**Hand-over after the visit: radio-controlled hydraulic mining dump truck, 1/20**

The customer supplies clubs that run miniature quarries outdoors. Their excavators are strong enough now, but the toy trucks beside them break under real stone. They want 200 trucks a year, painted and ready to run.

**What it is:** a rigid two-axle mining truck with twin rear wheels and a tipping body, worked by real oil hydraulics. The full-size subject has a wheelbase of about 5.9 m and tyres about 2.8 m across. Members will measure both, so keep them within 3% of scale.

**What it must do**
- Carry 25 kg of sand, gravel or single stones.
- Loaded, keep up 0.7 m/s on level packed sand and climb a one-in-ten ramp.
- Turn round inside a 2.2 m clearing.
- Straddle a 20 mm stone, even with the springs fully down.
- Raise a full body within 10 s, and empty dry sand without help.
- Stop driving and hold the body where it is if the radio signal is lost. One switch within reach must cut all drive.
- Have working headlamps and a reversing sounder.

**What it must fit**
- The club's storage bays: 720 mm long, 420 wide, 350 high, body down.
- One person lifts it in, so no more than 25 kg empty.
- Their three-cell 11.1 V packs, up to 98 × 32 × 45 mm, changed without tools.

**Where it runs:** dry weather, on sand and dust, for whole afternoons with pack changes.

**Our side:** we are a small metalworking shop that builds by hand in small batches. We can take on one mould for the whole truck and no press tools.

---

**What 46 kg on sand asks for**

I allow 21 kg for the truck, so it weighs 46 kg loaded, or 451 N. Scale gives a wheelbase of 295 mm and tyres of 140 mm; I draw 293 and 142. I expect about 107 N on the front axle when empty. With the payload's centre 43 mm ahead of the rear axle, the front gains 245 × 43/293 = 36 N. That makes 143 N in front and 308 N behind.

For packed sand I allow 5% of the weight as rolling drag, 23 N. The ramp adds 45 N, so the wheels must push with 68 N.

**Two gears, because one fails either way**

A 540 motor gives 0.04 N m at 15,000 rpm on 12 V. Behind its planetary gearbox come a 23:45 spur pair and a 13:39 bevel pair. At 42:1 in the gearbox the wheels get 0.04 × 42 × 1.96 × 3 × 0.7 = 6.9 N m, or 97 N at the tread. That climbs the ramp, but on 11.1 V it runs at only 0.42 m/s. At 20:1 it reaches 0.88 m/s but pushes with only 46 N. So I buy a two-speed gearbox of 20:1 and 42:1. A micro servo shifts it: 0.25 N m on a 9 mm horn gives 28 N at the slider.

Hanging the motor on the axle would save a joint, but would make 96 mm of motor and gearbox swing with the wheels. I fix it to the frame. The spur pair drops the drive 34 mm to axle height, and a cardan joint sits exactly on the axle's pivot line, so suspension travel only bends the joint.

When the tyres slip, the axle carries about 17 N m, shared by the differential. At the half shaft's 7 mm clip groove, 8.5 N m makes 126 MPa. The shafts are tempered 42CrMo4, with a yield of 900 MPa.

**Frame and axles in 372 mm**

Two flat 4 mm steel rails stand 78 mm apart. A folded tub would be lighter, but each pivot would need a boss. In flat plate the pivots are holes, reamed through both rails after welding.

In front, wishbones would need several pivots a side between rail and wheel. I use a sliding kingpin instead, which is spring strut and steering pivot in one. The tyre's inner face stays 20 mm from the kingpin's axis at every lock, so a 32 mm barrel leaves 4 mm. At full bump the spring gives 14 mm × 8.1 N/mm = 113 N. Acting 49 mm out, that is 5.5 N m, or 33 MPa in the 12 mm journal. Travel is 8 mm up and 2 down.

The front wheels run free, so steering mainly scrubs their width: 0.7 × 72 N × 20 mm, about 1 N m each. At its 4 N m peak the servo gives 5.3 N m at the driven kingpin straight ahead and at least 4.1 at full lock. The inner wheel turns 28.7°. A pin in the kingpin meets steel at 31°, so a stone cannot push the linkage much further.

The deck's skirt slopes at 36° over the front tyres. At full lock and full bump the outer tyre stands 136 mm high where the skirt's edge is at 143 mm, which leaves 7 × cos 36°, or over 5 mm. With the foot of that slope 6 mm further back, only about 2 mm would be left. I check the gap on the first truck.

The rear axle swings on two 8 mm pins, 100 mm ahead of the wheels, and rolls ±3.5° until a steel plate on it lands on the yoke. Two coil-over struts of about 14 N/mm carry it. Rubber buffers meet the last cross bar after 5.5 mm, or 3.4° of swing.

**Lifting the body**

The load and body need about 29 N m at lift-off. One central cylinder would want a 17 mm bore for the same thrust, just where the drive line runs. Two 12 mm cylinders fit outside the rails: they reach 60 mm from the centre line, and the inner tyres begin at 66. Their lever on the hinge is 65 mm at the start and 67 at the end, with more between. Each must push 29/(2 × 0.065) = 223 N, and gives 340 N at the relief valve's 3 MPa.

A 62 mm stroke tips the body 50.2°, where the pistons land on their glands. Both cylinders take 14 ml. The pump gives 2 ml/s at 3,000 rpm, so lifting takes 7 s. It sits in the left tank's web with its strainer in the oil, which saves a suction hose. A servo turns a closed-centre rotary valve ±45°; centred, it shuts the oil in, but leakage past its spool may let the body sink.

The floor rises 11.5° to the tail, so a load leans against the front wall on the road. At full tip it still slopes 38.7°, against roughly 34° for dry sand.

The pan is 1.5 mm steel on five ribs of 20 × 8 bar. The worst load is a single 25 kg stone against one side. If one of the three ribs on the runners took it all, 245 N × 113 mm beyond the runner makes 130 MPa at rest. Let go suddenly, the stone doubles that to 260, and S235 yields at 235. Before release I must work out how ribs and sides share the blow, or make the ribs higher. A rib 5 mm high would see over 330 MPa and bend.

**What 200 a year allows**

Six tyres a truck is 1,200 a year, so the one mould goes to them. They are pressed in natural rubber on a core that comes apart, and filled with cut foam.

- Frame, deck, railings and body are mostly laser-cut steel, folded and welded where needed; stair treads are brazed. Parts stay flat or take plain folds.
- Hubs, rims, axle tubes and cylinder parts are turned, so they are round with bores reached from the ends.
- Tanks, axle case and transfer case are milled from aluminium.
- Cab and exhaust are printed in resin, which spares a second mould.

I buy the motor with gearbox, bevel set, cardan joint, servos, shock absorbers, pump, valve, bearings, radio and controllers.

**Wires, hoses and sand**

The pack lies across the deck in a foam-lined tray, under a hood held by two magnets. A 30 A fuse covers 16 A for driving, 5 for servos and 4 for the pump. The rocker switch on the air cleaner's box feeds only a relay coil, and the 40 A relay cuts everything. A small board runs the lamps and the reversing sounder.

Hoses are 4 mm outside. Two pass the rails through grommets and the others go over or behind them, with slack at the cylinders, which rock a few degrees. Bearings are shielded and gear cases covered, but I fit no lip seals.

**Building and servicing it**

Frame and body are welded and painted first. The steering servo and most of the electrics go in next, then the transfer case on loose screws, shimmed between the rails. After that the axle is pinned, and only then are those screws tightened, so the cardan joint lines the case up. Struts, steering rods, hydraulics and deck follow, then the body and last the wheels. A port above the transfer case takes grease and reaches a set screw; the oil tank has a drain plug.

**Against the brief**

- Scale: met; wheelbase 0.7% under, tyres 1.4% over.
- Payload of 25 kg: met by calculation for a stone at rest, which a loaded run must prove; not shown for one let go suddenly. Level with its sides the body holds 12.4 litres, or 20 kg of sand at 1.6 kg a litre; if the rest won't stand heaped, the sides must go up.
- Storage bay: met, 648 × 372 × 310 mm over railings, tyres and canopy lip.
- Mass: 21 kg against 25; to be weighed.
- Speed and ramp: met by calculation, 0.88 m/s and 97 N against 68; the 5% drag on sand is to be tested.
- Turning: met, about 1.8 m across the outer corners.
- 20 mm stone: to be tested. The cylinders' feet clear the ground by 30.7 mm at rest and 22.7 with the springs fully down, less whatever the loaded tyres squash. Beyond 2.7 mm of squash, they need firmer foam or the springs less travel.
- Lifting: met for a body full of sand, 7 s. A compact 25 kg stone against the front wall lies about 134 mm ahead of the hinge and needs 33 N m, plus 8 for the body, of the 44 the cylinders give; that is to be tested.
- Emptying: met for dry sand by slope, if the truck creeps forward off the heap, since the tail lip is only about 85 mm up; damp sand to be tested. Missed for a load that leaves in one piece, such as a 25 kg stone, since it can lift the front wheels.
- Signal loss: receiver failsafe stops the motors and centres the valve; to be tested.
- Switch: met for driving; with the body down, a finger reaches it under the canopy. Missed for a moving body: on its way up it may sink once the switch is thrown, and on its way down it sinks on. Lamps: met, two 5 mm LEDs. Sounder: on the light board; whether it is loud enough under the deck is to be tested.
- Pack: it fits and needs no tools, provided it has an XT60 plug, which I still have to ask. With the body down, an upright pack passes between railing and canopy with about 7 mm to spare, so the change is to be tested.
- Sand, dust and whole afternoons: to be tested, since there are no lip seals and the controller stops the motor at 80 °C. If sand gets in, hubs and axle tubes need such seals, and the piston rods wipers.
- One mould: met, for the tyres alone. 200 a year: not shown until the hours per truck are added up.

Besides the ribs, two weak spots remain. A load that slides back as one lump can lift the front wheels: at the tail lip it sits 188 mm behind the axle and pulls with 46 N m, while the front axle's own load resists with 31 at most. Clubs must tip stuck loads in stages, and a single 25 kg stone can do the same as it leaves. Before release the truck needs a support behind the rear axle that keeps it from rearing up throughout the tip, yet lets it creep off the heap and, with the body down, clears a 20 mm stone even on fully pressed springs. A fixed skid won't do: even under the tail lip, 20 mm up, it would let the front wheels rise 20 × 293/188 = 31 mm. So the foot must come down with the body, and its linkage, room and strength have to be worked out. If someone throws the main switch during a lift, nothing recentres the valve, so the body may sink; one on its way down sinks on for the same reason. Before release a pilot-operated check valve must go into the line to each cylinder's foot; the closed centre can trap pilot pressure and keep it open, so how that drains has to be worked out too. Its pressure drop and the seals' friction come off the 3 N m that a compact stone leaves to spare. With 44 N m at 3 MPa, that is 0.2 MPa, so I have to find a valve that passes 1 ml/s for less, or widen the cylinders' bore, and find room for it and its pilot hose. The model still lacks both the support and these valves.

design.py (build123d, millimetres) builds the pieces and their assembly, and ends with product, the parts list, where each made piece names the folder of its shop programs. Its other words: bodies: what moves as one, the first standing still; joins: how the copies of a body hold; joints: a tree, each at 0 in the pose drawn; flexible: thin and springy; stops: copies that meet at the end of a range; loops: pins that close a linkage; couples: gears, screws, belts and cables; rolls: how it runs on the floor; springs: their two ends; cables: drawn only; order: each copy with the way it comes from, and how far; show: about six seconds of the product at work; along: threaded on before the wire is fixed; bends: pressed aside as the other moves; carries: the load of its use; yearly: how many are made in a year; spec: the ratings, loads, sizes and flows of such a product; drives: what moves each axis; tools: tool points with their payload; unit: two parts of one bought reducer or screw. Part 1 of 5:

FILE: design.py
"""1/20 radio-controlled hydraulic mining dump truck: x runs rearward from the front axle, y to the truck's right."""

from functools import cache
from math import acos, atan2, cos, degrees, dist, hypot, pi, radians, sin, tan

from build123d import *


UP, DOWN, FRONT, REAR, LEFT, RIGHT = (0, 0, 1), (0, 0, -1), (-1, 0, 0), (1, 0, 0), (0, -1, 0), (0, 1, 0)
SIDES = (-1, 1)  # left, right
ON_BASE = (Align.CENTER, Align.CENTER, Align.MIN)
SHEET, BEND_R = 1.5, 1.5
PITCH = {1.6: 0.35, 2: 0.4, 2.5: 0.45, 3: 0.5, 4: 0.7, 5: 0.8, 8: 1.25}
CLEAR = {1.6: 1.8, 2: 2.4, 2.5: 2.9, 3: 3.4, 4: 4.5, 5: 5.5}
LEAD_IN = 0.4
EASED = -LEAD_IN  # as the third number of a corner: chamfered
SLIP, PRESS, TURNED_PRESS = 0.04, 0.03, 0.05  # taken off the shaft, or added to a ground or a turned one
DOWEL_HOLE_D, DOWEL_SLIP_D = 2.98, 3.05  # reamed for a 3 dowel: pressed in, and slipped over

# Wheels
WHEELBASE, AXLE_Z = 293, 71
OUTER_WHEEL_Y, INNER_WHEEL_Y = 157, 95
FRONT_WHEEL_TURN, REAR_WHEEL_TURN = 4, -17
TYRE_W, LUGS, SHOULDER_R = 58, 24, 61.6
GROOVE_R, GROOVE_W, NOTCH_W, NOTCH_FROM = (67.2, 71.2), (1.6, 5), 4.4, 18
CASING = [(31, 24), (37.5, 24), (37.5, 27), (39.5, 27.6), (41, 27.2), (50, TYRE_W / 2, 30), (60, 28), (60.6, 28.6), (SHOULDER_R, 27.8), (69.3, 26, 1), (AXLE_Z, 12, 40)]
CASING_ROOM = [(31, 22.4), (38, 22.4), (41.3, 25.8), (50, 27.6, 28), (59.6, 26.6), (63.9, 22), (65.8, 12)]
NOTCH = [(66.2, NOTCH_FROM), (65, 23.5), (61.8, 28), (61.8, 30), (75, 30), (75, NOTCH_FROM)]
GROOVE = [(0, -20), (0, -17), (8, -6), (-8, 6), (0, 17), (0, 20)]
FOAM_T, FOAM_D = 22, 130
BEAD_SPACER = (63, 67, 45.4)  # inside, outside, length: it squeezes both beads from 1.6 to 1.3
RIM_D, RIM_SEAT_D, RIM_BORE, RIM_W, RING_T, WEB_T, WHEEL_PILOT = 73, 62, 50, 54, 3, 3, 28
RING_PCD, FRONT_PCD, REAR_PCD, WHEEL_SCREWS = 56, 42, 34, 8
HUB_Y, HUB_L, HUB_FLANGE_D, HUB_FLANGE_T, HUB_RECESS = 142, 32, 48, 6, 4
CAP_T, CAP_PCD, CAP_BOSS_D, CAP_BOSS_H = 2, 23, 12, 6
DRUM_D, DRUM_L, DRUM_CAP_D, DRUM_CAP_H = 41, 19.5, 29, 2
REAR_HUB_D, REAR_HUB_BORE_L, REAR_HUB_WELL = 42, 32, 20

# Dump body
BODY_Y, SIDE_T, OVERLAY_T, GUSSET_T, STRIP_T, STRIP_W = 154, 3, 3, 2, 4, 7.5
FLOOR_X, FLOOR_Z, FLOOR_SLOPE, WALL_LEAN = 128, 152, 11.5, 26
TOP_Z, TOP_END_X, TAIL_X, CANOPY_X, CANOPY_Z, BAND_Z = 302, 352, 488, -100, 299.5, 282
NOSE_X, NOSE_Y, LIP_TOP = -121, 90, 310
WAIST_Z, WINDOW_Z = 204, 227
EAR, EAR_HOLE = [(102, WAIST_Z), (94, 189, 3), (84, 211)], (94, 196)
ARCH = [(74, WINDOW_Z), (37, 260), (-34, BAND_Z)]
WINDOW = [(137, 280), (321, 280), (360, WINDOW_Z - 1), (163, WINDOW_Z - 1)]
BRACE = [(141, WINDOW_Z), (115, BAND_Z)]
OVERLAY_SCREWS = [(27, 292), (178, 290), (280, 290), (139, 254), (350, 258), (108, 215), (204, 215), (305, 215), (447, 236)]
STRIP_X, STRIP_TIP, STRIP_LUG = 36, (494, 229), (343, 284.5)
GUARD_X, GUARD_L, GUARD_SECTION = -21, 78, [(0, 283), (8, 287), (0, 301)]
RIB_W, RIB_H, RIBS = 20, 8, [76, 152, 218, 284, 350]
CANOPY_RIBS_Y, CANOPY_RIB_H = (45, 105), 15
RUNNER_X, RUNNER_T, RUNNER_DEPTH = 170, 3, 33
HINGE, HINGE_D, HINGE_BUSH_D, HINGE_BOSS_R, TIP = (335, 162), 6, 9, 9, 50.2
HEEL_GAP = 0.4  # left at full tip, so that the pistons and not the heels take the oil's force

# Hoist cylinders, measured along the axis from the foot's pin
FOOT_PIN, ROD_PIN, HOIST_Y, PIN_D, EYE_W = (191, 40), (262, 165), 52, 6, 8
HOIST_L = dist(FOOT_PIN, ROD_PIN)
BARREL_D, BORE, ROD_D, STROKE = 16, 12, 6, 62
BARREL_FROM, BARREL_TO, FOOT_SPIGOT, FOOT_END, FOOT_PORT = 19, 114, 8, 7, 13
GLAND_THREAD, GLAND_SPIGOT, GLAND_HEAD, GLAND_PORT = 14, 8, 14, 4.5
GLAND_SHOULDER = 0.8  # left whole under the port's flat, to back the gland's O-ring all round
PISTON_L, ROD_THREAD_L, EYE_D, EYE_REACH, EYE_END = 16.5, 6, 12, 14, 6
SEAL_GROOVE_W, PISTON_GROOVE_D, ROD_GROOVE_D, PORT_FLAT = 2.1, 9.5, 8.5, 7
PISTON_AT = BARREL_TO - GLAND_SPIGOT - STROKE - PISTON_L
ROD_FROM, ROD_TO = PISTON_AT + PISTON_L, HOIST_L - EYE_REACH
LUG_Y, LUG_T, CLIP_GROOVE = HOIST_Y + EYE_W / 2 + 0.3, 3, (4, 0.75)  # groove for DIN 6799 4
SEAL_LEAD_IN = (0.5, 1.4)  # 20 degrees, from below the bore of the fitted rod seal, as ISO 3601-2 asks
WELD_FLOAT = 1  # room for what welding and paint add between lug and runner
SHAFT_GROOVE = (7, 0.95)  # groove for DIN 6799 7

# Frame
RAIL_Y, RAIL_T, CHEEK_T = 39, 4, 3
RAIL_OUT, RAIL_MID = RAIL_Y + RAIL_T, RAIL_Y + RAIL_T / 2
DECK_Z = 186
UNDER_DECK, SHOULDER_Z = DECK_Z - SHEET, 147
BUMPER_X, BUMPER_W, BUMPER_H, BUMPER_WALL, BUMPER_TOP, BUMPER_Y = -109, 30, 15, 2, 66, (-88, 124)
STEP_Y, STEP_T, STEP_SCREWS_Y, STEP_SCREW_Z = -125, 6, (104, 116), 62.5
RAIL_WINDOW, RAIL_HOLE = [(22, 108, 3), (55, 113, 3), (58, 135, 3), (22, 135, 3)], (25, 140)
CHEEK = [(303, 127, 1), (341, 127, 6), (347, 134, 6), (347, 152, 6), (344, 171, 7), (328, 171, 7), (323, 158, 3), (303, 154, 1)]
CROSS_BARS, CROSS_BAR_D = [(210, 127), (260, 134), (285, 137)], 10
HOSE_HOLE, HOSE_HOLE_D, LEAD_HOLE_D = (196, 106), 10, 7
COLLAR_X, COLLAR_Y, COLLAR_Z, BEARER_T = 12, 84, 120, 3
PAD_W, PAD_Z, FLANGE_T, STRUT_SCREW_X, STRUT_SCREWS_Z, STRUT_RIBS_Z = 50, (118, 160), 3, 20, (127, 138, 149), (131.5, 142.5, 154)
BELLY_X, BELLY_Z = (50, 134), (58, 81)
SERVO_PLATE_X, SERVO_PLATE_Z, SERVO_PLATE_T = (-34, 29), 82, 5
BOARD_PLATE_X, BOARD_PLATE_Z, BOARD_PLATE_T = (-56, 20), 112, 3
RADIATOR_X, RADIATOR_Z, RADIATOR_SCREWS, GRILLE_PITCH = (-100, -64.5), (68, 184), [(-84, 80), (-70, 92)], 7

# Front struts and steering
KINGPIN_Y, STRUT_D, STRUT_Z, BUMP, DROOP = 108, 32, (104, 162), 8, 2
KINGPIN_FOOT, KINGPIN_HEAD_D, JOURNAL_D, STEM_D, SPRING_SEAT_Z, SPRING_L = 58, 20, 12, 8, 122, 30
LOWER_BUSH, UPPER_BUSH = (12, 16, 12), (8, 12, 8)  # sintered bushes: bore, outside, length
STUB_D, STUB_SEAT_D, STUB_COLLAR_D = 8, 10, 12
ARM_X, ARM_INSET, ARM_T, ARM_SCREW_X, HORN_R, STEER = 32, 14, 4, 5.5, 24, 34  # the inner wheel turns 28.7 degrees and the outer 22.3
LINK_BALL_W, LINK_END_L, LINK_D, LINK_THREAD_L = 8, 18, 5, 7
TIE_X, TIE_INSET, TOE_ROOM = 42, 17.5, 4.5  # the tie rod rises behind the horn; the toe is set on its free threads and locked by nuts
ARM_DOWEL, ARM_DOWEL_DEPTH, ARM_DOWELS = (3, 8), 4.5, [(0, -6), (0, 6)]  # they clock the arm and carry the steering torque
LOCK_STOP, STOP_PIN, STOP_HOLE_D, STOP_PIN_Z = 31, (6, 16), 5.98, 91  # a lug pressed into the kingpin's head stops the wheel just past full lock
STRUT_SKIRT_L, STRUT_SKIRT_BORE, STOP_NOTCH_L = 17, 22, 16  # the lug swings and slides in a notch in the barrel's skirt, on the wheel's side
BALL_Y, TIE_Y = KINGPIN_Y - ARM_INSET, KINGPIN_Y - TIE_INSET
DRAG_Z, TIE_Z = KINGPIN_FOOT + LINK_BALL_W / 2, KINGPIN_FOOT - ARM_T - LINK_BALL_W / 2
STRUT_SCREWS, SERVO_X = [(a * STRUT_SCREW_X, z) for a in SIDES for z in STRUT_SCREWS_Z], ARM_X - HORN_R

# Drive line
MODULE, PINION_TEETH, GEAR_TEETH, GEAR_W, GEAR_HUB_D, GEAR_HUB_L, BACKLASH = 1, 23, 45, 8, 18, 6.5, 0.1
MOTOR_Z = AXLE_Z + MODULE * (PINION_TEETH + GEAR_TEETH) / 2
LOW_GEAR, BEVEL_RATIO = 42, 3
CROWN_D, CROWN_FACE, BEVEL_D, BEVEL_FROM_AXLE = (39, 59.5), (7.9, 11.9), (15, 22.3), (19.8, 28.8)  # toe and heel of the 13:39 module 1.5 bevels
TRANSFER_X, TRANSFER_L, TRANSFER_FLOOR, COVER_T, TRANSFER_Z = 148, 21, 6, 6, (42, 126)
COVER_SCREWS, TRANSFER_SCREWS_Z = [(y, z) for y in (-31, 31) for z in (54, 84, 118)], (96, 112)
COVER_DOWELS = [(-31, 70), (31, 104)]
SHIM, SHIM_T = (14, 28), 0.5  # one each side of the transfer case, 0.3 to 0.8 thick as the welded frame asks
GEARBOX_D, GEARBOX_L, GEARBOX_PCD, GEARBOX_PILOT, GEARBOX_SHAFT = 38, 46, 28, 20, 8
MOTOR_D, MOTOR_L, MOTOR_SENSOR = 35.8, 50, (8, 5, 3)  # 540 motor
SHAFT_D, GEAR_SEAT_D, GEAR_KEY_L, GEAR_KEY_AT = 8, 10, 12, 7  # DIN 6885 A 3 x 3 keys
SHIFT_X, SHIFT_R, SHIFT_SWING = 125, 9, 20
PIVOT_X, CARDAN_D, CARDAN_L, CARDAN_BORE_L, SQUARE = 193, 16, 17, 8, 6  # DIN 808 16 x 34 with square bores
YOKE_Y, YOKE_H, YOKE_ARM, YOKE_X, YOKE_EYE, PRONG_Y = 36.7, 34, 11.7, (216, 241), 8, 27
PIVOT_BUSH, NOSE_BUSH = (8, 12, 8, 16, 2), (20, 26, 15, 32, 3)  # flanged sintered bushes: bore, outside, length, flange and its thickness
PIVOT_PIN_L, PIVOT_GROOVE, NOSE_GROOVE = 20, (6.5, 4.2), (19, 1.3, 1.5)  # the nose's groove and the land beyond it are for DIN 471 20 x 1.2
AXLE_SWING, AXLE_ROLL, ROLL_STOP_T, ROLL_STOP_Z = [-4.6, 0.75], 3.5, 4, 28
CASE_D, CASE_W, CASE_BORE, CASE_PCD, CASE_FACE_X = 78, 48, 62, 70, 253
TUBE_D, TUBE_FLANGE_D, TUBE_PCD, TUBE_PILOT_D, TUBE_PILOT_L, AXLE_FLANGE_T = 26, 50, 42, 28, 9, 4
TRUMPET_Y, TRUMPET_D, HALF_SHAFT_D, HALF_SHAFT_END, KEY_Y, KEY, KEY_SEAT, KEYWAY = (16, 90), 26, 10, 135, 106, (3, 16), 1.8, 1.4
BUFFER, BUFFER_Y, BUFFER_GAP = (15, 12.6, 10, 10), 11, 5.5  # rubber bump stops under the last cross bar: foot, tip, height, M4 stud
SHOCK_TOP, SHOCK_FOOT, SHOCK_Y, SHOCK_BUMP, SHOCK_DROOP, SHOCK_SEAT = (340, 135), (342, 52), 32, 14, 2, 17
SHOCK_L = dist(SHOCK_TOP, SHOCK_FOOT)

# Side tanks, pump and valve
TANK_FACE = {-1: [(111, 44, 3), (164, 44, 3), (182, 78, 3), (182, 146, 3), (111, 146, 3)], 1: [(114, 64, 1), (159, 64, 1), (176, 98, 1), (176, 147, 1), (114, 147, 1)]}
TANK_SCREWS = {-1: [(120, 52), (162, 52), (173, 136), (120, 136)], 1: [(119, 69), (156, 69), (171, 142), (119, 142)]}
TANK_Y, TANK_INSET, TANK_ROOF, TANK_WEB_Y, FACE_T = {-1: 145, 1: 139}, {-1: 1.5, 1: 0.5}, 4.5, 88, 3
GASKET_CORD, GASKET_SEAT, FACE_SPIGOT = 1.5, (2.1, 1.15), 4  # the O-ring lies in a rebate round the face's spigot, and the face seats on the metal
PLUG_THREAD = (8, 1)  # DIN 906 M8 x 1
TANK_WEB, TANK_TOP = {-1: 10, 1: 3}, TANK_FACE[-1][-1][1] - TANK_INSET[-1]
TANK_ROOM = {-1: [(x, z, 6.5) for x, z in ((117, 62), (129, 50), (151, 50), (167, 62), (176, 80), (176, 126), (162, 140), (131, 140), (117, 126))],
             1: [(x, z, 6.5) for x, z in ((117.5, 78), (128, 67.5), (148, 67.5), (161, 76), (172.5, 99), (172.5, 133), (162, 143.5), (128, 143.5), (117.5, 133))]}
TANK_MOUNTS = [(108.5, 97), (108.5, 108), (186, 92), (186, 120)]
LEVEL_X, LEVEL_Z, LEVEL_PITCH, DRAIN, DRAIN_LOCK = 162, 61, 15.75, (143, 60), (143, 77)
HATCH, HATCH_LOOPS = [(114, 64), (152, 64), (152, 104), (114, 104)], [(144, 104), (132, 81)]
RETURN, BREATHER = (140, 130), (148, 118)
PUMP, PUMP_D, PUMP_L, PUMP_HEAD, PUMP_EARS, PUMP_EAR_T = (148, 78), 32, 22, 10, 19, 3  # it sits in the oil tank's web, with its strainer in the oil
PUMP_SEAT_D, PUMP_SEAL_AT, PUMP_GROOVE = 26, -5, (22.8, 2.7)  # for a 22 x 2 O-ring
VALVE, VALVE_TILT, VALVE_SERVO_Y, VALVE_BLOCK = (95, 164), 15, -12, ((68, 9, 151), (108, RAIL_Y, 177))
VALVE_SCREWS, VALVE_PORTS = [(73, 162), (73, 172)], [(x, y) for x in (74, 86, 98) for y in (17, 30)]
FITTING_L = 13

# Deck and what stands on it
DECK_X, DECK_Y, DECK_RIGHT_X, DECK_EDGE_Z = (-80, 83), 157, 50, 171
SKIRT = [(-24, 172), (-76, 134), (-80, 134)]  # clears the front tyre by 5 at full lock and full bump
APRON_Y, SKIRT_HOLE, EDGE_HOLE, DECK_SCREWS = (90, 152), (-74, 142), (46.5, 178), [(7.5, y) for y in (-62, -20, 20, 62)]
WALKWAY, WALKWAY_T = [(-31, 0), (-28, -8), (0, -8), (17, 0)], 8
PLATFORM_X, PLATFORM_Y, PLATFORM_T, PLATFORM_SCREWS = (-150, -110, -72), (-64, -16, 84), 10, [(-76, y) for y in (-54, 10, 74)]
HOOD_X, HOOD_Y, HOOD_ROOM = (-71, 4), (-36, 86), 10
HOOD_SCREWS, MAGNET = [(-4, -28), (-4, 78)], (10, 3)  # the hood lifts off two magnets
HOOD_PLATE, HOOD_PLATE_ROWS = (28, 17), [(-53, range(-15, 70, 21), 0), (-12, range(-3, 60, 31), 90)]  # x, y and turn of the cover plates
DECK_PLATE, DECK_PLATES, PLATE_MARGIN = (34, 22), [(-52, 106), (-52, 139)], 3
BATTERY, BATTERY_AT, BATTERY_PAD = (32, 98, 45), (-44.5, 30, 148), (14, 70, 3)
BAY_PAD, TRAY_PAD = (30, 88, 1.5), (28, 60, 1.5)  # they line the tray without gripping the pack, which the hood's pad holds down
BAY_PLAY, TRAY_L, FUSE_WINDOW, EDGING_L = 1.5, 90, (24, 16), 30
TRAY_Z, BAY_HALF = BATTERY_AT[2] - TRAY_PAD[2], BATTERY[0] / 2 + BAY_PLAY
BAY_REACH = BATTERY[1] / 2 + BAY_PLAY + 0.3
PLUG_AT, PLUG, PLUG_PITCH, LEAD_SLOT = (-16, 26), (16, 32, 8), 7.2, ((-25.5, -15.2), (49, 67))  # XT60
BAR_W, EYELET_D, HANDRAIL_Z, HANDRAIL_FOOT = 2, 5.6, (203, 222), 178
LEFT_POSTS, RIGHT_POSTS, REAR_POSTS, APRON_POST_Y = (-73, -44), (-58, -22), (22, 52), 95
HIGH_RAIL_Z, HIGH_RAIL_FOOT = (211, 230), DECK_Z + PLATFORM_T / 2
PLATFORM_POSTS, WALK_POSTS = ((-138, -116, -90), (-52, -24)), ((-100, -80), (70, 40, 10))
LADDER_X, LADDER_Z, RUNG_PITCH, LADDER_HANGERS = (-146, -122), (82, 170), 12.3, (-146, -127)
STAIR_X, TREAD_W, TREAD_D, TREAD_HOLES = -129, 22, 10, 6
STAIR, BOARDING = ((86, BUMPER_TOP), (-21, UNDER_DECK), 9), ((107, BUMPER_TOP), (150, 129), 5)  # first tread, last tread, count
BOARDING_HOOP = [[(104, 68), (97, 108), (135, 156), (143, 156), (147, 151), (147, 127)], [(124, 142), (140, 116)]]
HOOP = [[(-97, 61), (-97, 100), (-114, 102), (-124, 84), (-124, 56), (-119, 54), (-116, 58), (-116, 80), (-97, 85)], [(-124, STEP_SCREW_Z), (-97, STEP_SCREW_Z)]]
STAY_Y, STAY_W, STAY_TOP_X, STAY_SCREW_X = 110, 22, -37, -28
MIRROR_X, MIRROR_REACH, MIRROR_GLASS = -58, (23, 14), (14, 28)
LAMP_Y, LAMP_Z, LAMP_BOX, LAMP_D, LAMP_SCREWS = 113, 166, (24, 135, 182, 20), 15, [(-7, 144), (7, 144)]
BEZEL_L = 9.5
CAB_Y, CAB_WALL, CAB_CORNER = (-148, -88), 2, (9, 18)
CAB_ROWS = [(DECK_Z, -41, 50), (205, -41, 50), (256, -26, 32)]  # height, front, rear edge of the side wall
CAB_NOSE = [(-56, DECK_Z), (-56, 204), (-38, 215), (-38, DECK_Z)]
DOOR_WINDOW, QUARTER_WINDOW = [(-24, 222, 2), (10, 222, 2), (10, 244, 2), (-18, 244, 2)], [(18, 220, 2), (33, 220, 2), (27, 243, 2), (18, 243, 2)]
DOOR = [(-30, 191, 2), (13, 191, 2), (13, 252, 2), (-21, 252, 3), (-30, 222, 3)]
WINDOW_FRAMES = [[(-28, 215, 2), (12, 215, 2), (12, 249, 2), (-21, 249, 2), (-28, 224, 2)], [(15, 215, 2), (39, 215, 2), (30, 249, 2), (15, 249, 2)]]
CAB_SEAM_X, CAB_RIVETS = 28, [(-20, 247), (-4, 247), (10, 247), (17, 246), (28, 246), (-23, 234), (10, 232), (32, 233), (-10, 218), (10, 218), (17, 217), (36, 217)]
CAB_SCREWS, PANE_T, GRAB_RAIL = [(x, y) for x in (-33, 40) for y in (-140, -96)], 1, [(-53, 203), (-53, 224), (-43, 258), (-27.2, 254)]
FILTER_X, FILTER_Y, FILTER_TOP, FILTER_AXIS, FILTER_D = (6, 50), (88, 112, 150), 232, (28, 209), 42
FILTER_STEP, FILTER_POST_AT, FILTER_POST = (15, 211), (10.5, 96), (2.2, 4.5, 12)
FILTER_SCREWS, EXHAUST_SCREWS = [(12, 100), (45, 122)], [(44, 58), (44, 78)]
SWITCH_AT, SWITCH_RIM, SWITCH_CUT_OUT, SWITCH_TILT = (35, 100), (21, 15, 2), (19.4, 13), 10  # 21 x 15 snap-in rocker switch in the filter box's top
SWITCH_PANEL, SWITCH_POCKET, SWITCH_DEPTH, SWITCH_TABS, SWITCH_TAB_L = 1.6, (24, 17), 12.5, (0, 7), 7.5
MUFFLERS, MUFFLER_D, MUFFLER_Y, TAILPIPE_D = [((66, 194), (70, 179)), ((73, 166), (62, 157))], 24, (52, 120, 150), 18

# Electrics on the board plate, in the belly pan and in the pump box: middle, size
DRIVE_CONTROLLER, SERVO_REGULATOR = ((2, -21), (34, 30, 20)), ((-36, 25), (36, 24, 9))
RELAY, PUMP_CONTROLLER = ((80, 0), (28, 28, 25)), ((146, 98), (24, 36, 9))
RECEIVER, FUSE_HOLDER = ((2, 23), (34, 26, 14)), ((-39, 4), (34, 10, 16))
LIGHT_BOARD, BOARD_T, BOARD_POST = ((-36, -20), (38, 34)), 1.6, 3
BOARD_PLUGS = {"receiver": (14.5, -3), "throttle": (17, 8), "left lamp": (-15, -3), "right lamp": (-15, 9)}
BOARD_HOLES = [(-15.5, -13.5), (15.5, 13.5)]
BOARD_SCREWS = [(LIGHT_BOARD[0][0] + x, LIGHT_BOARD[0][1] + y) for x, y in BOARD_HOLES]

SERVO = dict(length=40.4, width=20, ears=54.5, pitch=49.5, rows=(-5, 5), hole=4.4, up=10, down=26.7, axis=10.1, spline=5.9, top=15.4, screw=3)
MICRO_SERVO = dict(length=22.8, width=12.2, ears=32.3, pitch=28, rows=(0,), hole=2.2, up=7, down=16, axis=6, spline=4.8, top=12, screw=2)
BEARINGS = {"608": (8, 22, 7, 12.5), "688": (8, 16, 5, 10.6), "6800": (10, 19, 5, 12.9), "6802": (15, 24, 5, 17.9)}  # bore, outside, width, inner ring


# ---------------------------------------------------------------- drawing aids

def at(point, way=UP, x=None):
    return Location(Plane(origin=point, z_dir=way, x_dir=x))


def beside(points, y, way):
    """Places on a side wall at y, from (x, z) pairs."""
    return [at((x, y, z), (0, way, 0), REAR) for x, z in points]


def level(points, z, way=UP):
    return [at((x, y, z), way, REAR) for x, y in points]


def facing(points, x, way):
    """Places on a cross wall at x, from (y, z) pairs."""
    return [at((x, y, z), way, RIGHT) for y, z in points]


def bolt_circle(pcd, count, start=0):
    return [(pcd / 2 * cos(radians(start + 360 * k / count)), pcd / 2 * sin(radians(start + 360 * k / count))) for k in range(count)]


def floor_z(x):
    return FLOOR_Z + (x - FLOOR_X) * tan(radians(FLOOR_SLOPE))


def wall_x(z):
    return FLOOR_X - (z - FLOOR_Z) * tan(radians(WALL_LEAN))


def rail_top(x):
    return x, floor_z(x) - RUNNER_DEPTH


def under_floor(along, below):
    a = radians(FLOOR_SLOPE)
    return FLOOR_X + along * cos(a) + below * sin(a), FLOOR_Z + along * sin(a) - below * cos(a)


def outline(points, plane=Plane.XY):
    """A polygon; a third number rounds that corner, or chamfers it if it is negative."""
    turn = sum(a[0] * b[1] - b[0] * a[1] for a, b in zip(points, [*points[1:], points[0]]))
    with BuildSketch(plane) as sketch:
        Polygon(*[p[:2] for p in (points if turn > 0 else points[::-1])], align=None)
        for p in points:
            if len(p) > 2:
                (fillet if p[2] > 0 else chamfer)(sketch.vertices().sort_by_distance((p[0], p[1], 0))[0], abs(p[2]))
    return sketch.sketch


def rectangle(u, v, radius=None):
    return [(a, b, radius)[:3 if radius else 2] for a, b in ((u[0], v[0]), (u[1], v[0]), (u[1], v[1]), (u[0], v[1]))]


def shifted(points, gap, closed=False):
    """The polyline moved to its left by gap, with mitred corners."""
    ends = [Vector(p[0], p[1]) for p in points]
    ways = [(b - a).normalized() for a, b in zip(ends, ends[1:] + ends[:closed])]
    lefts = [Vector(-w.Y, w.X) for w in ways]
    pairs = zip([lefts[-1 if closed else 0], *lefts], [*lefts, lefts[-1]])
    return [tuple(p + (a + b) * (gap / (1 + a.dot(b))))[:2] for p, (a, b) in zip(ends, pairs)]


def folded(points, plane):
    """The section of a bent sheet that lies to the left of the polyline."""
    turns = [(b[0] - a[0]) * (c[1] - b[1]) > (b[1] - a[1]) * (c[0] - b[0]) for a, b, c in zip(points, points[1:], points[2:])]
    faces = []
    for line, outer in ((points, True), (shifted(points, SHEET), False)):
        faces.append([line[0], *[(*p, BEND_R + SHEET * (left == outer)) for p, left in zip(line[1:], turns)], line[-1]])
    return outline(faces[0] + faces[1][::-1], plane)


def across(y=0):
    """The side view (x, z) at y; its normal points left."""
    return Plane.XZ.offset(-y)


def spun(points):
    """A turned section, as (diameter, z)."""
    return outline([(p[0] / 2, *p[1:]) for p in points], Plane.XZ)


def bore(places, d, depth):
    with Locations(*places):
        Cylinder(d / 2, depth, align=(Align.CENTER, Align.CENTER, Align.MAX), mode=Mode.SUBTRACT)


def tap(places, d, depth):
    """A blind thread, and the core hole that runs on under it."""
    bore(places, d, depth)
    bore(places, d - PITCH[d], depth + 2 * PITCH[d])


def seat(places, d, depth):
    """A bore with a lead-in."""
    bore(places, d, depth)
    with Locations(*places):
        Cone(d / 2, d / 2 + LEAD_IN, LEAD_IN, align=(Align.CENTER, Align.CENTER, Align.MAX), mode=Mode.SUBTRACT)


def countersink(places, d, depth):
    bore(places, CLEAR[d], depth)
    head = 2.24 * d
    with Locations(*places):
        Cone(CLEAR[d] / 2, head / 2, (head - CLEAR[d]) / 2, align=(Align.CENTER, Align.CENTER, Align.MAX), mode=Mode.SUBTRACT)


def boss(places, d, height):
    with Locations(*places):
        Cylinder(d / 2, height, align=ON_BASE)


def block(low, high, mode=Mode.ADD):
    with Locations(tuple(map(min, low, high))):
        Box(*[abs(b - a) for a, b in zip(low, high)], align=Align.MIN, mode=mode)


def keyway(d, length):
    """In a bore along z, toward +x."""
    block((0, -KEY[0] / 2, 0), (d / 2 + KEYWAY, KEY[0] / 2, length), Mode.SUBTRACT)


def key_seat(d, z, length, side=REAR):
    """For a DIN 6885 A 3 x 3 key, in a shaft along z."""
    with BuildSketch(Plane(Vector(side) * (d / 2 - KEY_SEAT) + (0, 0, z), x_dir=UP, z_dir=side), mode=Mode.PRIVATE) as slot:
        SlotOverall(length, KEY[0])
    extrude(slot.sketch, KEY[0], mode=Mode.SUBTRACT)


def square_end(d, low, high):
    """Four flats on a shaft along z, for the cardan joint's square bore."""
    with PolarLocations(0, 4):
        block(((SQUARE - SLIP) / 2, -d, low), (d, d, high), Mode.SUBTRACT)


def fretwork(paths, plane, eyelets=()):
    """Bars along the paths, with a screw eye at each eyelet."""
    with BuildSketch(plane) as sketch:
        for path in paths:
            for a, b in zip(path, path[1:]):
                with Locations(Location(((a[0] + b[0]) / 2, (a[1] + b[1]) / 2), degrees(atan2(b[1] - a[1], b[0] - a[0])))):
                    Rectangle(dist(a, b), BAR_W)
            if path[1:-1]:
                with Locations(*path[1:-1]):
                    Circle(BAR_W / 2)
        if eyelets:
            with Locations(*eyelets):
                Circle(EYELET_D / 2)
                Circle(CLEAR[2] / 2, mode=Mode.SUBTRACT)
    return sketch.sketch


def involute_gear(teeth, plane):
    pitch = MODULE * teeth / 2
    base, root, tip = pitch * cos(radians(20)), pitch - 1.25 * MODULE, pitch + MODULE
    roll = lambda r: tan(acos(min(base / r, 1))) - acos(min(base / r, 1))
    half = lambda r: (pi * MODULE / 2 - BACKLASH) / (2 * pitch) + roll(pitch) - roll(r)
    polar = lambda r, a: (r * cos(a), r * sin(a))
    radii = [root, (root + pitch) / 2, pitch, (pitch + tip) / 2, tip]
    edges = []
    for k in range(teeth):
        a, b = 2 * pi * k / teeth, 2 * pi * (k + 1) / teeth
        rising, falling = [polar(r, a - half(r)) for r in radii], [polar(r, a + half(r)) for r in radii[::-1]]
        edges += [Edge.make_spline([Vector(p) for p in flank]) for flank in (rising, falling)]
        edges += [Edge.make_three_point_arc(rising[-1], polar(tip, a), falling[0]), Edge.make_three_point_arc(falling[-1], polar(root, (a + b) / 2), polar(root, b - half(root)))]
    return plane * Face(Wire(edges))


def both_halves(points):
    """A section from its half, mirrored in z."""
    return [*points, *[(p[0], -p[1], *p[2:]) for p in points[::-1]]]


# ---------------------------------------------------------------- dump body

def make_body_pan():
    """Floor, front wall and canopy in one sheet."""
    with BuildPart() as pan:
        extrude(folded([(NOSE_X - 5, CANOPY_Z), (wall_x(CANOPY_Z), CANOPY_Z), (FLOOR_X, FLOOR_Z), (TAIL_X, floor_z(TAIL_X))], Plane.XZ), BODY_Y, both=True)
        plan = [(CANOPY_X, BODY_Y), (NOSE_X, NOSE_Y, BEND_R), (NOSE_X, -NOSE_Y, BEND_R), (CANOPY_X, -BODY_Y), (TAIL_X, -BODY_Y), (TAIL_X, BODY_Y)]
        extrude(outline(plan), LIP_TOP, mode=Mode.INTERSECT)
    return pan.part


def make_canopy_lip():
    with BuildPart() as lip:
        extrude(folded([(CANOPY_X, -BODY_Y), (NOSE_X, -NOSE_Y), (NOSE_X, NOSE_Y), (CANOPY_X, BODY_Y)], Plane.XY.offset(BAND_Z + 1)), LIP_TOP - BAND_Z - 1)
        ends = [e for e in lip.edges().group_by(Axis.Z)[-1] if abs(e.center().Y) > BODY_Y - 1]
        chamfer(ends, LIP_TOP - TOP_Z - 1)
    return lip.part


BODY_TOP_EDGE = [(TAIL_X, floor_z(TAIL_X)), (TAIL_X, floor_z(TAIL_X) + 3), (TOP_END_X, TOP_Z - 0.5), (CANOPY_X, TOP_Z - 0.5), (CANOPY_X, BAND_Z)]


@cache
def make_body_side():
    with BuildPart() as side:
        extrude(outline([(FLOOR_X, FLOOR_Z, 3), *BODY_TOP_EDGE, ARCH[2], ARCH[1], ARCH[0], *EAR[:0:-1], (wall_x(WAIST_Z), WAIST_Z)], Plane.XZ), SIDE_T / 2, both=True)
        with BuildSketch(Plane.XZ):
            with BuildLine():
                ThreePointArc(*ARCH)
                Line(ARCH[2], ARCH[0])
            make_face()
        extrude(amount=SIDE_T, both=True, mode=Mode.SUBTRACT)
        bore(beside(OVERLAY_SCREWS, SIDE_T / 2, 1), 3, SIDE_T)
        bore(beside([EAR_HOLE], SIDE_T / 2, 1), CLEAR[2.5], SIDE_T)
    return side.part


def overlay(s):
    waist = (FLOOR_X + (WAIST_Z - FLOOR_Z) / tan(radians(FLOOR_SLOPE)), WAIST_Z)
    with BuildPart() as plate:
        extrude(outline([waist, *BODY_TOP_EDGE, *BRACE[::-1], ARCH[0], *EAR[::-1]], Plane.XZ), OVERLAY_T / 2, both=True)
        extrude(outline(WINDOW, Plane.XZ), OVERLAY_T, both=True, mode=Mode.SUBTRACT)
        countersink(beside(OVERLAY_SCREWS, s * OVERLAY_T / 2, s), 3, OVERLAY_T)
        bore(beside([EAR_HOLE], OVERLAY_T / 2, 1), CLEAR[2.5], OVERLAY_T)
    return plate.part


def make_left_overlay():
    return overlay(-1)


def make_right_overlay():
    return overlay(1)


@cache
def make_top_strip():
    edge = [STRIP_TIP, (TOP_END_X + 2, TOP_Z), (STRIP_X, TOP_Z)]
    corner, low = shifted(edge, STRIP_W)[1], TOP_Z - STRIP_W
    x, z = STRIP_LUG
    with BuildPart() as strip:
        points = [(*STRIP_TIP, 1), (*edge[1], 12), edge[2], (STRIP_X + 3, low), (x - 9, low), (x, z - 8, 3.5), corner, (TAIL_X - 4, floor_z(TAIL_X) + 0.5), (STRIP_TIP[0], STRIP_TIP[1] - 2.5)]
        extrude(outline(points, Plane.XZ), STRIP_T / 2, both=True)
        bore(beside([STRIP_LUG], STRIP_T / 2, 1), CLEAR[2.5], STRIP_T)
    return strip.part


@cache
def make_canopy_guard():
    with BuildPart() as guard:
        extrude(outline(GUARD_SECTION, Plane.YZ), GUARD_L / 2, both=True)
    return guard.part


@cache
def make_floor_rib():
    with BuildPart() as rib:
        extrude(outline(rectangle((-RIB_W / 2, RIB_W / 2), (-RIB_H / 2, RIB_H / 2), 1), Plane.XZ), BODY_Y + SIDE_T / 2, both=True)
    return rib.part


@cache
def make_canopy_rib():
    low, knee = CANOPY_Z - CANOPY_RIB_H, CANOPY_Z - 55
    with BuildPart() as rib:
        extrude(outline([(CANOPY_X, CANOPY_Z), (wall_x(CANOPY_Z), CANOPY_Z, BEND_R), (wall_x(knee), knee), (wall_x(knee) - 3, knee), (wall_x(low) - 14, low, 20), (CANOPY_X, low)], Plane.XZ), GUSSET_T / 2, both=True)
    return rib.part


@cache
def make_runner():
    x, z = HINGE
    r, knee, drop, a = HINGE_BOSS_R, 318, z - SHOULDER_Z - HEEL_GAP, radians(TIP)
    heel = [(x + u * cos(a) + drop * sin(a), z + u * sin(a) - drop * cos(a)) for u in (1, 8)]  # catches the body on the rail's tail when the rods are unpinned
    with BuildPart() as runner:
        points = [(RUNNER_X, floor_z(RUNNER_X)), (*rail_top(RUNNER_X + 12), 3), rail_top(knee), (x - r, z - r, 4), *heel, under_floor(RIBS[2] + RIB_W, 0)]
        extrude(outline(points, Plane.XZ), RUNNER_T / 2, both=True)
        for along in RIBS[:3]:
            notch = [under_floor(along + a * (RIB_W / 2 + 0.1), below) for a, below in ((-1, -1), (1, -1), (1, RIB_H), (-1, RIB_H))]
            extrude(outline(notch, Plane.XZ), RUNNER_T, both=True, mode=Mode.SUBTRACT)
        bore(beside([HINGE], RUNNER_T / 2, 1), HINGE_BUSH_D, RUNNER_T)
        bore(beside([ROD_PIN], RUNNER_T / 2, 1), PIN_D, RUNNER_T)
    return runner.part


@cache
def make_hoist_lug():
    x, z = ROD_PIN
    along = RIBS[1] - RIB_W / 2
    with BuildPart() as lug:
        points = [under_floor(along - 24, 0), (x - 6, z - 7, 6), (x + 7, z - 7, 6), under_floor(along + 8, RIB_H), under_floor(along, RIB_H), under_floor(along, 0)]
        extrude(outline(points, Plane.XZ), LUG_T / 2, both=True)
        bore(beside([ROD_PIN], LUG_T / 2, 1), PIN_D, LUG_T)
    return lug.part


@cache
def make_hinge_bush():
    half, d = RAIL_T / 2 - 0.15, HINGE_BUSH_D + TURNED_PRESS
    inside = HINGE_D + TURNED_PRESS  # closes to the pin's size when pressed in
    with BuildPart() as bush:
        revolve(spun([(inside, -half), (d, -half), (d, half, -0.3), (inside, half, -0.3)]), Axis.Z)
    return bush.part


# ---------------------------------------------------------------- hoist

ROD_PIN_L = LUG_Y + LUG_T - RAIL_MID + RUNNER_T / 2 + WELD_FLOAT  # head to groove
FOOT_SHAFT_Y = HOIST_Y + EYE_W / 2 + 0.2


@cache
def make_rod_pin():
    d, (groove, w), end = PIN_D - SLIP, CLIP_GROOVE, ROD_PIN_L + 2.5
    with BuildPart() as pin:
        revolve(spun([(0, -2), (9, -2), (9, 0), (d, 0), (d, ROD_PIN_L), (groove, ROD_PIN_L), (groove, ROD_PIN_L + w), (d, ROD_PIN_L + w), (d, end - LEAD_IN), (d - 2 * LEAD_IN, end), (0, end)]), Axis.Z)
    return pin.part


def make_foot_shaft():
    d, (groove, w), y = PIN_D - SLIP, CLIP_GROOVE, FOOT_SHAFT_Y
    half = [(d, y), (groove, y), (groove, y + w), (d, y + w), (d, y + 2.5 - LEAD_IN), (d - 2 * LEAD_IN, y + 2.5), (0, y + 2.5)]
    with BuildPart() as shaft:
        revolve(spun(both_halves(half)), Axis.Z)
    return shaft.part


SPACER_L = HOIST_Y - EYE_W / 2 - RAIL_OUT - 0.1


@cache
def make_hoist_spacer():
    with BuildPart() as spacer:
        revolve(spun(rectangle((PIN_D + 0.1, 9), (0, SPACER_L))), Axis.Z)
    return spacer.part


def eye_flats(low, high):
    for s in SIDES:
        block((-BARREL_D, s * EYE_W / 2, low), (BARREL_D, s * BARREL_D, high), Mode.SUBTRACT)


@cache
def make_cylinder_foot():
    top, d = BARREL_FROM + FOOT_SPIGOT, BORE - 0.1
    with BuildPart() as foot:
        revolve(spun([(0, -FOOT_END), (BARREL_D - 3, -FOOT_END), (BARREL_D, 1.5 - FOOT_END), (BARREL_D, BARREL_FROM), (d, BARREL_FROM), (d, top - LEAD_IN), (d - 2 * LEAD_IN, top), (0, top)]), Axis.Z)
        eye_flats(-FOOT_END, FOOT_END)
        block((PORT_FLAT, -BARREL_D, FOOT_PORT - 5), (BARREL_D, BARREL_D, FOOT_PORT + 5), Mode.SUBTRACT)
        bore([at((0, EYE_W / 2, 0), RIGHT)], PIN_D, EYE_W)
        bore([at((0, 0, top))], 3, top - FOOT_PORT)
        tap([at((PORT_FLAT, 0, FOOT_PORT), REAR)], 5, PORT_FLAT)
    return foot.part


@cache
def make_cylinder_barrel():
    length, mouth = BARREL_TO - BARREL_FROM, GLAND_THREAD + 0.1
    with BuildPart() as barrel:
        revolve(spun([(BORE, 0, EASED), (BARREL_D, 0), (BARREL_D, length), (mouth, length, -0.3), (mouth, length - 2), (GLAND_THREAD, length - 2), (GLAND_THREAD, length - GLAND_SPIGOT - 1),
                      (GLAND_THREAD - 1, length - GLAND_SPIGOT - 1), (GLAND_THREAD - 1, length - GLAND_SPIGOT - 3), (BORE, length - GLAND_SPIGOT - 4)]), Axis.Z)
    return barrel.part


ROD_SEAL_AT = GLAND_HEAD - 3


@cache
def make_cylinder_gland():
    relief, low, high = 12.4, ROD_SEAL_AT - SEAL_GROOVE_W / 2, ROD_SEAL_AT + SEAL_GROOVE_W / 2
    guide, gallery = ROD_D + 0.05, ROD_D + 2
    with BuildPart() as gland:
        revolve(spun([(gallery, -GLAND_SPIGOT), (GLAND_THREAD - 1.4, -GLAND_SPIGOT), (GLAND_THREAD, 0.7 - GLAND_SPIGOT), (GLAND_THREAD, -2), (relief, -2), (relief, 0), (BARREL_D, 0), (BARREL_D, GLAND_HEAD - 1),
                      (BARREL_D - 2, GLAND_HEAD), (guide, GLAND_HEAD, -0.3), (guide, high), (ROD_GROOVE_D, high), (ROD_GROOVE_D, low), (guide, low), (guide, GLAND_PORT + 3), (gallery, GLAND_PORT + 3)]), Axis.Z)
        block((-BARREL_D, -BARREL_D, GLAND_SHOULDER), (-PORT_FLAT, BARREL_D, GLAND_HEAD), Mode.SUBTRACT)
        bore([at((-PORT_FLAT, 0, GLAND_PORT), FRONT)], 5, PORT_FLAT)
    return gland.part


PISTON_SEAL_AT = 5


@cache
def make_piston():
    d, low, high = BORE - 0.06, PISTON_SEAL_AT - SEAL_GROOVE_W / 2, PISTON_SEAL_AT + SEAL_GROOVE_W / 2
    with BuildPart() as piston:
        revolve(spun([(0, 0), (d - 1, 0), (d, 0.5), (d, low), (PISTON_GROOVE_D, low), (PISTON_GROOVE_D, high), (d, high), (d, PISTON_L - 0.5), (d - 1, PISTON_L), (0, PISTON_L)]), Axis.Z)
        tap([at((0, 0, PISTON_L))], 4, ROD_THREAD_L + 1.2)
    return piston.part


def threaded_rod(d, length, thread, reach, lead_in=None):
    """A rod with a relieved thread beyond each shoulder; lead_in: depth and length of a cone at the shoulder."""
    relief, core = 2 * PITCH[thread], thread - 1.4 * PITCH[thread]
    shoulder = [(d, -lead_in[1]), (d - 2 * lead_in[0], 0)] if lead_in else [(d, 0)]
    end = [*shoulder, (core, 0), (core, relief), (thread, relief), (thread, reach - 0.5), (thread - 1, reach), (0, reach)]
    with BuildPart() as rod:
        revolve(spun(both_halves([(a, length / 2 + z) for a, z in end])), Axis.Z)
    return rod.part


@cache
def make_piston_rod():
    return threaded_rod(ROD_D, ROD_TO - ROD_FROM, 4, ROD_THREAD_L, SEAL_LEAD_IN)


@cache
def make_rod_eye():
    with BuildPart() as eye:
        revolve(spun([(0, -EYE_REACH), (EYE_D - 2, -EYE_REACH), (EYE_D, 1 - EYE_REACH), (EYE_D, EYE_END - 2.5), (EYE_D - 5, EYE_END), (0, EYE_END)]), Axis.Z)
        eye_flats(4 - EYE_REACH, EYE_END)
        bore([at((0, EYE_W / 2, 0), RIGHT)], PIN_D, EYE_W)
        tap([at((0, 0, -EYE_REACH), DOWN)], 4, ROD_THREAD_L + 1.2)
    return eye.part


PUMP_SCREWS = [(PUMP[0] + a * PUMP_EARS, PUMP[1]) for a in SIDES]


def oil_room(grown, y):
    """The oil pocket's outline, larger all round by so much."""
    return outline([(*p, corner[2] + grown) for p, corner in zip(shifted(TANK_ROOM[-1], -grown, closed=True), TANK_ROOM[-1])], across(y))


def tank(s):
    """Two pockets with a web between: the left one holds the oil outside its web and the pump's motor inside, the right one the pump's controller."""
    back, face = RAIL_OUT + FACE_T, TANK_Y[s]
    shell = [(*p, 4) for p in shifted(TANK_FACE[s], TANK_INSET[s], closed=True)]
    with BuildPart() as box:
        extrude(outline(shell, across(s * back)), face - back, dir=(0, s, 0))
        extrude(outline(TANK_ROOM[s], across(s * back)), TANK_WEB_Y - back, dir=(0, s, 0), mode=Mode.SUBTRACT)
        extrude(outline(TANK_ROOM[s], across(s * face)), face - TANK_WEB_Y - TANK_WEB[s], dir=(0, -s, 0), mode=Mode.SUBTRACT)
        tap(beside(TANK_SCREWS[s], s * face, s) + beside(TANK_SCREWS[s], s * back, -s), 3, 8)
        if s < 0:
            extrude(oil_room(GASKET_SEAT[0], -face), GASKET_SEAT[1], dir=RIGHT, mode=Mode.SUBTRACT)
            seat(beside([PUMP], -TANK_WEB_Y, 1), PUMP_SEAT_D, TANK_WEB[s])
            tap(beside(PUMP_SCREWS, -TANK_WEB_Y, 1), 3, 6)
            bore(beside([RETURN], -TANK_WEB_Y, 1), 5, TANK_WEB[s])
            bore([at((BREATHER[0], -BREATHER[1], TANK_TOP))], 5, TANK_ROOF + 1)
    return box.part


def make_oil_tank():
    return tank(-1)


def make_pump_box():
    return tank(1)


def tank_back(s):
    shell = shifted(TANK_FACE[s], TANK_INSET[s], closed=True)
    front, rear = TANK_MOUNTS[0][0] - 4.5, TANK_MOUNTS[2][0] + 4.5
    with BuildPart() as plate:
        points = [shell[0], shell[1], shell[2], (rear, 86, 2), (rear, 126, 2), (shell[3][0], 126), shell[3], shell[4], (shell[4][0], 113), (front, 113, 2), (front, 85, 2), (shell[0][0], 85)]
        extrude(outline(points if s < 0 else points[:2] + [(shell[1][0] + 11, 86)] + points[3:], Plane.XZ), FACE_T / 2, both=True)
        window = [(127, 71, 3), (150, 71, 3), (164, 100, 3), (164, 138, 3), (127, 138, 3), (127, 103), (113, 103, 2), (113, 89, 2), (127, 89)]
        extrude(outline(window, Plane.XZ), FACE_T, both=True, mode=Mode.SUBTRACT)
        countersink(beside(TANK_SCREWS[s], -s * FACE_T / 2, -s), 3, FACE_T)
        bore(beside(TANK_MOUNTS, FACE_T / 2, 1), CLEAR[3], FACE_T)
    return plate.part


def make_left_tank_back():
    return tank_back(-1)


def make_right_tank_back():
    return tank_back(1)


def make_tank_gasket():
    path = oil_room(GASKET_SEAT[0] / 2, 0).face().outer_wire()
    with BuildPart() as gasket:
        with BuildSketch(Plane(path @ 0, z_dir=path % 0)):
            Circle(GASKET_CORD / 2)
        sweep(path=path)
    return gasket.part


def make_tank_face():
    studs = [(LEVEL_X, LEVEL_Z + k * LEVEL_PITCH) for k in range(5)]
    with BuildPart() as face:
        extrude(outline(TANK_FACE[-1], Plane.XZ), FACE_T)
        extrude(oil_room(-0.15, 0), FACE_SPIGOT, dir=RIGHT)
        with BuildSketch(Plane.XZ.offset(FACE_T)):
            with Locations(DRAIN):
                Circle(7.5)
            with Locations(DRAIN_LOCK):
                Circle(3.5)
            Polygon((DRAIN[0] - 7.3, DRAIN[1] + 1.7), (DRAIN[0] + 7.3, DRAIN[1] + 1.7), (DRAIN[0] + 3.4, DRAIN_LOCK[1] + 0.8), (DRAIN[0] - 3.4, DRAIN_LOCK[1] + 0.8), align=None)
        extrude(amount=2)
        boss(beside([DRAIN], -FACE_T, -1), 15, 4)
        boss(beside([DRAIN_LOCK], -FACE_T, -1), 7, 3)
        boss(beside(studs, -FACE_T, -1), 6, 2)
        bore(beside(studs, -FACE_T - 2, -1), 2.5, 2)
        bore(beside([DRAIN], -FACE_T - 4, -1), PLUG_THREAD[0], FACE_T + 4 + FACE_SPIGOT)
        tap(beside([DRAIN_LOCK], -FACE_T - 3, -1), 2, 3.7)
        bore(beside(TANK_SCREWS[-1], -FACE_T, -1), CLEAR[3], FACE_T)
    return face.part


def make_pump_box_face():
    with BuildPart() as face:
        extrude(outline(TANK_FACE[1], Plane.XZ), FACE_T, dir=RIGHT)
        extrude(outline([(*p, 1) for p in HATCH], across(FACE_T)), 0.5, dir=RIGHT)
        for x, z in HATCH_LOOPS:
            extrude(outline([(x - 5.5, z), (x + 5.5, z), (x + 5.5, z + 15, 5.4), (x - 5.5, z + 15, 5.4)], across(FACE_T)), 2.5, dir=RIGHT)
            extrude(outline([(x - 4, z), (x + 4, z), (x + 4, z + 13.5, 3.9), (x - 4, z + 13.5, 3.9)], across(FACE_T + 0.5 * (z < HATCH[2][1]))), 3, dir=RIGHT, mode=Mode.SUBTRACT)
        bore(beside(TANK_SCREWS[1], FACE_T + 0.5, 1), CLEAR[3], FACE_T + 0.5)
    return face.part


# ---------------------------------------------------------------- frame

def servo_holes(servo):
    middle = servo["axis"] - servo["length"] / 2
    return [(middle + a * servo["pitch"] / 2, row) for a in SIDES for row in servo["rows"]]


def servo_window(servo):
    return rectangle((servo["axis"] - servo["length"] - 0.25, servo["axis"] + 0.25), (-servo["width"] / 2 - 0.25, servo["width"] / 2 + 0.25))

STEERING_SERVO_SCREWS = [(SERVO_X + u, v) for u, v in servo_holes(SERVO)]
SHIFT_Z = MOTOR_Z - SHIFT_R
SHIFT_SCREWS = [(SHIFT_X - u, SHIFT_Z) for u, v in servo_holes(MICRO_SERVO)]
TRANSFER_SCREWS = [(TRANSFER_X + 9, z) for z in TRANSFER_SCREWS_Z]


@cache
def make_rail():
    top = [(BUMPER_X, BUMPER_TOP), (-96, BUMPER_TOP), (-91, 100, 4), (-66, 104), (-58, BOARD_PLATE_Z + 5, 3), (-28, BOARD_PLATE_Z + 5, 3), (-22, SHOULDER_Z, 3), (60, SHOULDER_Z), (64, UNDER_DECK), (80, UNDER_DECK),
           (*rail_top(98), 3), rail_top(316), (320, SHOULDER_Z, 2), (345, SHOULDER_Z, 2)]
    bottom = [(345, 128, 6), (303, 127), (262, 117, 20), (208, 107, 3), (200, 32, 7), (183, 32, 7), (172, BELLY_Z[0], 5), (112, BELLY_Z[0], 3), (110, 88), (102, 90), (43, 81, 20), (-30, 78, 20), (-70, 58, 20), (BUMPER_X, 53)]
    face = RAIL_T / 2
    with BuildPart() as rail:
        extrude(outline(top + bottom, Plane.XZ), face, both=True)
        extrude(outline(RAIL_WINDOW, Plane.XZ), face, both=True, mode=Mode.SUBTRACT)
        extrude(outline([(SHIFT_X - u, SHIFT_Z + v) for u, v in servo_window(MICRO_SERVO)], Plane.XZ), face, both=True, mode=Mode.SUBTRACT)
        bore(beside([*SHIFT_SCREWS, RAIL_HOLE], face, 1), 2.2, RAIL_T)
        bore(beside([HOSE_HOLE], face, 1), HOSE_HOLE_D, RAIL_T)
        bore(beside(CROSS_BARS + VALVE_SCREWS + TRANSFER_SCREWS, face, 1), CLEAR[3], RAIL_T)
        bore(beside(TANK_MOUNTS + RADIATOR_SCREWS, face, 1), 3, RAIL_T)
        bore(beside([FOOT_PIN], face, 1), PIN_D, RAIL_T)
        bore(beside([(PIVOT_X, AXLE_Z)], face, 1), PIVOT_BUSH[1], RAIL_T)
        bore(beside([SHOCK_TOP], face, 1), CLEAR[4], RAIL_T)
    return rail.part


@cache
def make_hinge_cheek():
    face = CHEEK_T / 2
    with BuildPart() as cheek:
        extrude(outline(CHEEK, Plane.XZ), face, both=True)
        bore(beside([HINGE], face, 1), HINGE_D, CHEEK_T)
        bore(beside([SHOCK_TOP], face, 1), CLEAR[4], CHEEK_T)
    return cheek.part


@cache
def make_cross_bar():
    with BuildPart() as bar:
        Cylinder(CROSS_BAR_D / 2, 2 * RAIL_Y)
        tap([at((0, 0, RAIL_Y)), at((0, 0, -RAIL_Y), DOWN)], 3, 8)
    return bar.part


@cache
def make_collar():
    """Cross plate that straddles both rails and carries the strut pads and the deck."""
    top = UNDER_DECK - BEARER_T
    half = [(RAIL_Y - 1, 168, 8), (RAIL_Y - 1, SHOULDER_Z), (RAIL_OUT, SHOULDER_Z), (RAIL_OUT, 100), (52, 100, 3), (COLLAR_Y, COLLAR_Z), (COLLAR_Y, top)]
    with BuildPart() as collar:
        extrude(outline([*half, *[(-p[0], *p[1:]) for p in half[::-1]]], Plane.YZ), RAIL_T / 2, both=True)
    return collar.part


@cache
def make_strut_pad():
    with BuildPart() as pad:
        extrude(outline(rectangle((-PAD_W / 2, PAD_W / 2), PAD_Z, 2), Plane.XZ), RAIL_T / 2, both=True)
        bore(beside(STRUT_SCREWS, RAIL_T / 2, 1), 3, RAIL_T)
    return pad.part


def make_deck_bearer():
    x = COLLAR_X + RAIL_T
    with BuildPart() as bearer:
        extrude(outline(rectangle((-x, x), (-COLLAR_Y, COLLAR_Y), 2)), BEARER_T)
        bore(level(DECK_SCREWS + HOOD_SCREWS, BEARER_T), 3, BEARER_T)
    return bearer.part


def make_servo_plate():
    with BuildPart() as plate:
        extrude(outline(rectangle(SERVO_PLATE_X, (-RAIL_Y, RAIL_Y))), SERVO_PLATE_T)
        extrude(outline([(SERVO_X + u, v) for u, v in servo_window(SERVO)]), SERVO_PLATE_T, mode=Mode.SUBTRACT)
        bore(level(STEERING_SERVO_SCREWS, SERVO_PLATE_T), 4, SERVO_PLATE_T)
    return plate.part


def make_board_plate():
    with BuildPart() as plate:
        extrude(outline(rectangle(BOARD_PLATE_X, (-RAIL_Y, RAIL_Y))), BOARD_PLATE_T)
        bore(level(BOARD_SCREWS, BOARD_PLATE_T), 2.5, BOARD_PLATE_T)
    return plate.part


def make_belly_pan():
    low, high = BELLY_Z
    with BuildPart() as pan:
        extrude(folded([(-RAIL_Y, high), (-RAIL_Y, low), (RAIL_Y, low), (RAIL_Y, high)], Plane.YZ.offset(BELLY_X[0])), BELLY_X[1] - BELLY_X[0])
    return pan.part


BUMPER_MID = (BUMPER_X - BUMPER_W / 2, BUMPER_TOP - BUMPER_H / 2)
STAIR_FOOT_SCREWS = [(STAIR_X + a * TREAD_HOLES, flight[0][0]) for flight in (STAIR, BOARDING) for a in SIDES]


def make_bumper():
    """Box section 30 x 15 x 2."""
    x, z, wall = (BUMPER_X - BUMPER_W, BUMPER_X), (BUMPER_TOP - BUMPER_H, BUMPER_TOP), BUMPER_WALL
    start, length = Plane.XZ.offset(-BUMPER_Y[1]), BUMPER_Y[1] - BUMPER_Y[0]
    with BuildPart() as bumper:
        extrude(outline(rectangle(x, z, wall), start), length)
        extrude(outline(rectangle((x[0] + wall, x[1] - wall), (z[0] + wall, z[1] - wall)), start), length, mode=Mode.SUBTRACT)
        bore(level(STAIR_FOOT_SCREWS, BUMPER_TOP), 2, wall)
        bore(facing([(y, STEP_SCREW_Z) for y in STEP_SCREWS_Y], BUMPER_X, REAR), 2, wall)
    return bumper.part


@cache
def make_bumper_cap():
    with BuildPart() as cap:
        extrude(outline(rectangle((-BUMPER_W / 2, BUMPER_W / 2), (-BUMPER_H / 2, BUMPER_H / 2), BUMPER_WALL), Plane.XZ), SHEET / 2, both=True)
    return cap.part


def make_step():
    x, holes = (BUMPER_X - BUMPER_W, BUMPER_X - SHEET), [(-y, STEP_SCREW_Z) for y in STEP_SCREWS_Y]
    with BuildPart() as step:
        extrude(outline(rectangle(x, (STEP_Y, BUMPER_Y[0] - SHEET)), Plane.XY.offset(STEP_SCREW_Z - STEP_T / 2)), STEP_T)
        tap(facing(holes, x[0], FRONT) + facing(holes, x[1], REAR), 2, 6)
    return step.part


def make_radiator():
    front, rear = RADIATOR_X
    y, (low, high) = RAIL_OUT + SHEET, RADIATOR_Z
    with BuildPart() as radiator:
        extrude(folded([(rear, y), (front, y), (front, -y), (rear, -y)], Plane.XY.offset(low)), high - low)
        with BuildSketch(Plane.YZ.offset(front)):
            with Locations((0, (low + high) / 2)):
                with GridLocations(0, GRILLE_PITCH, 1, 15):
                    SlotOverall(66, 3.5)
        extrude(amount=SHEET, mode=Mode.SUBTRACT)
        bore(beside(RADIATOR_SCREWS, y, 1), CLEAR[3], 2 * y)
    return radiator.part


# ---------------------------------------------------------------- front struts and steering

FLANGE_Y = COLLAR_Y + RAIL_T + FLANGE_T
STUB_FACE = KINGPIN_HEAD_D / 2
STOP_APEX = STOP_PIN[0] / 2 / sin(radians(LOCK_STOP))  # where the notch's flanks would meet: the lug lies flat on each
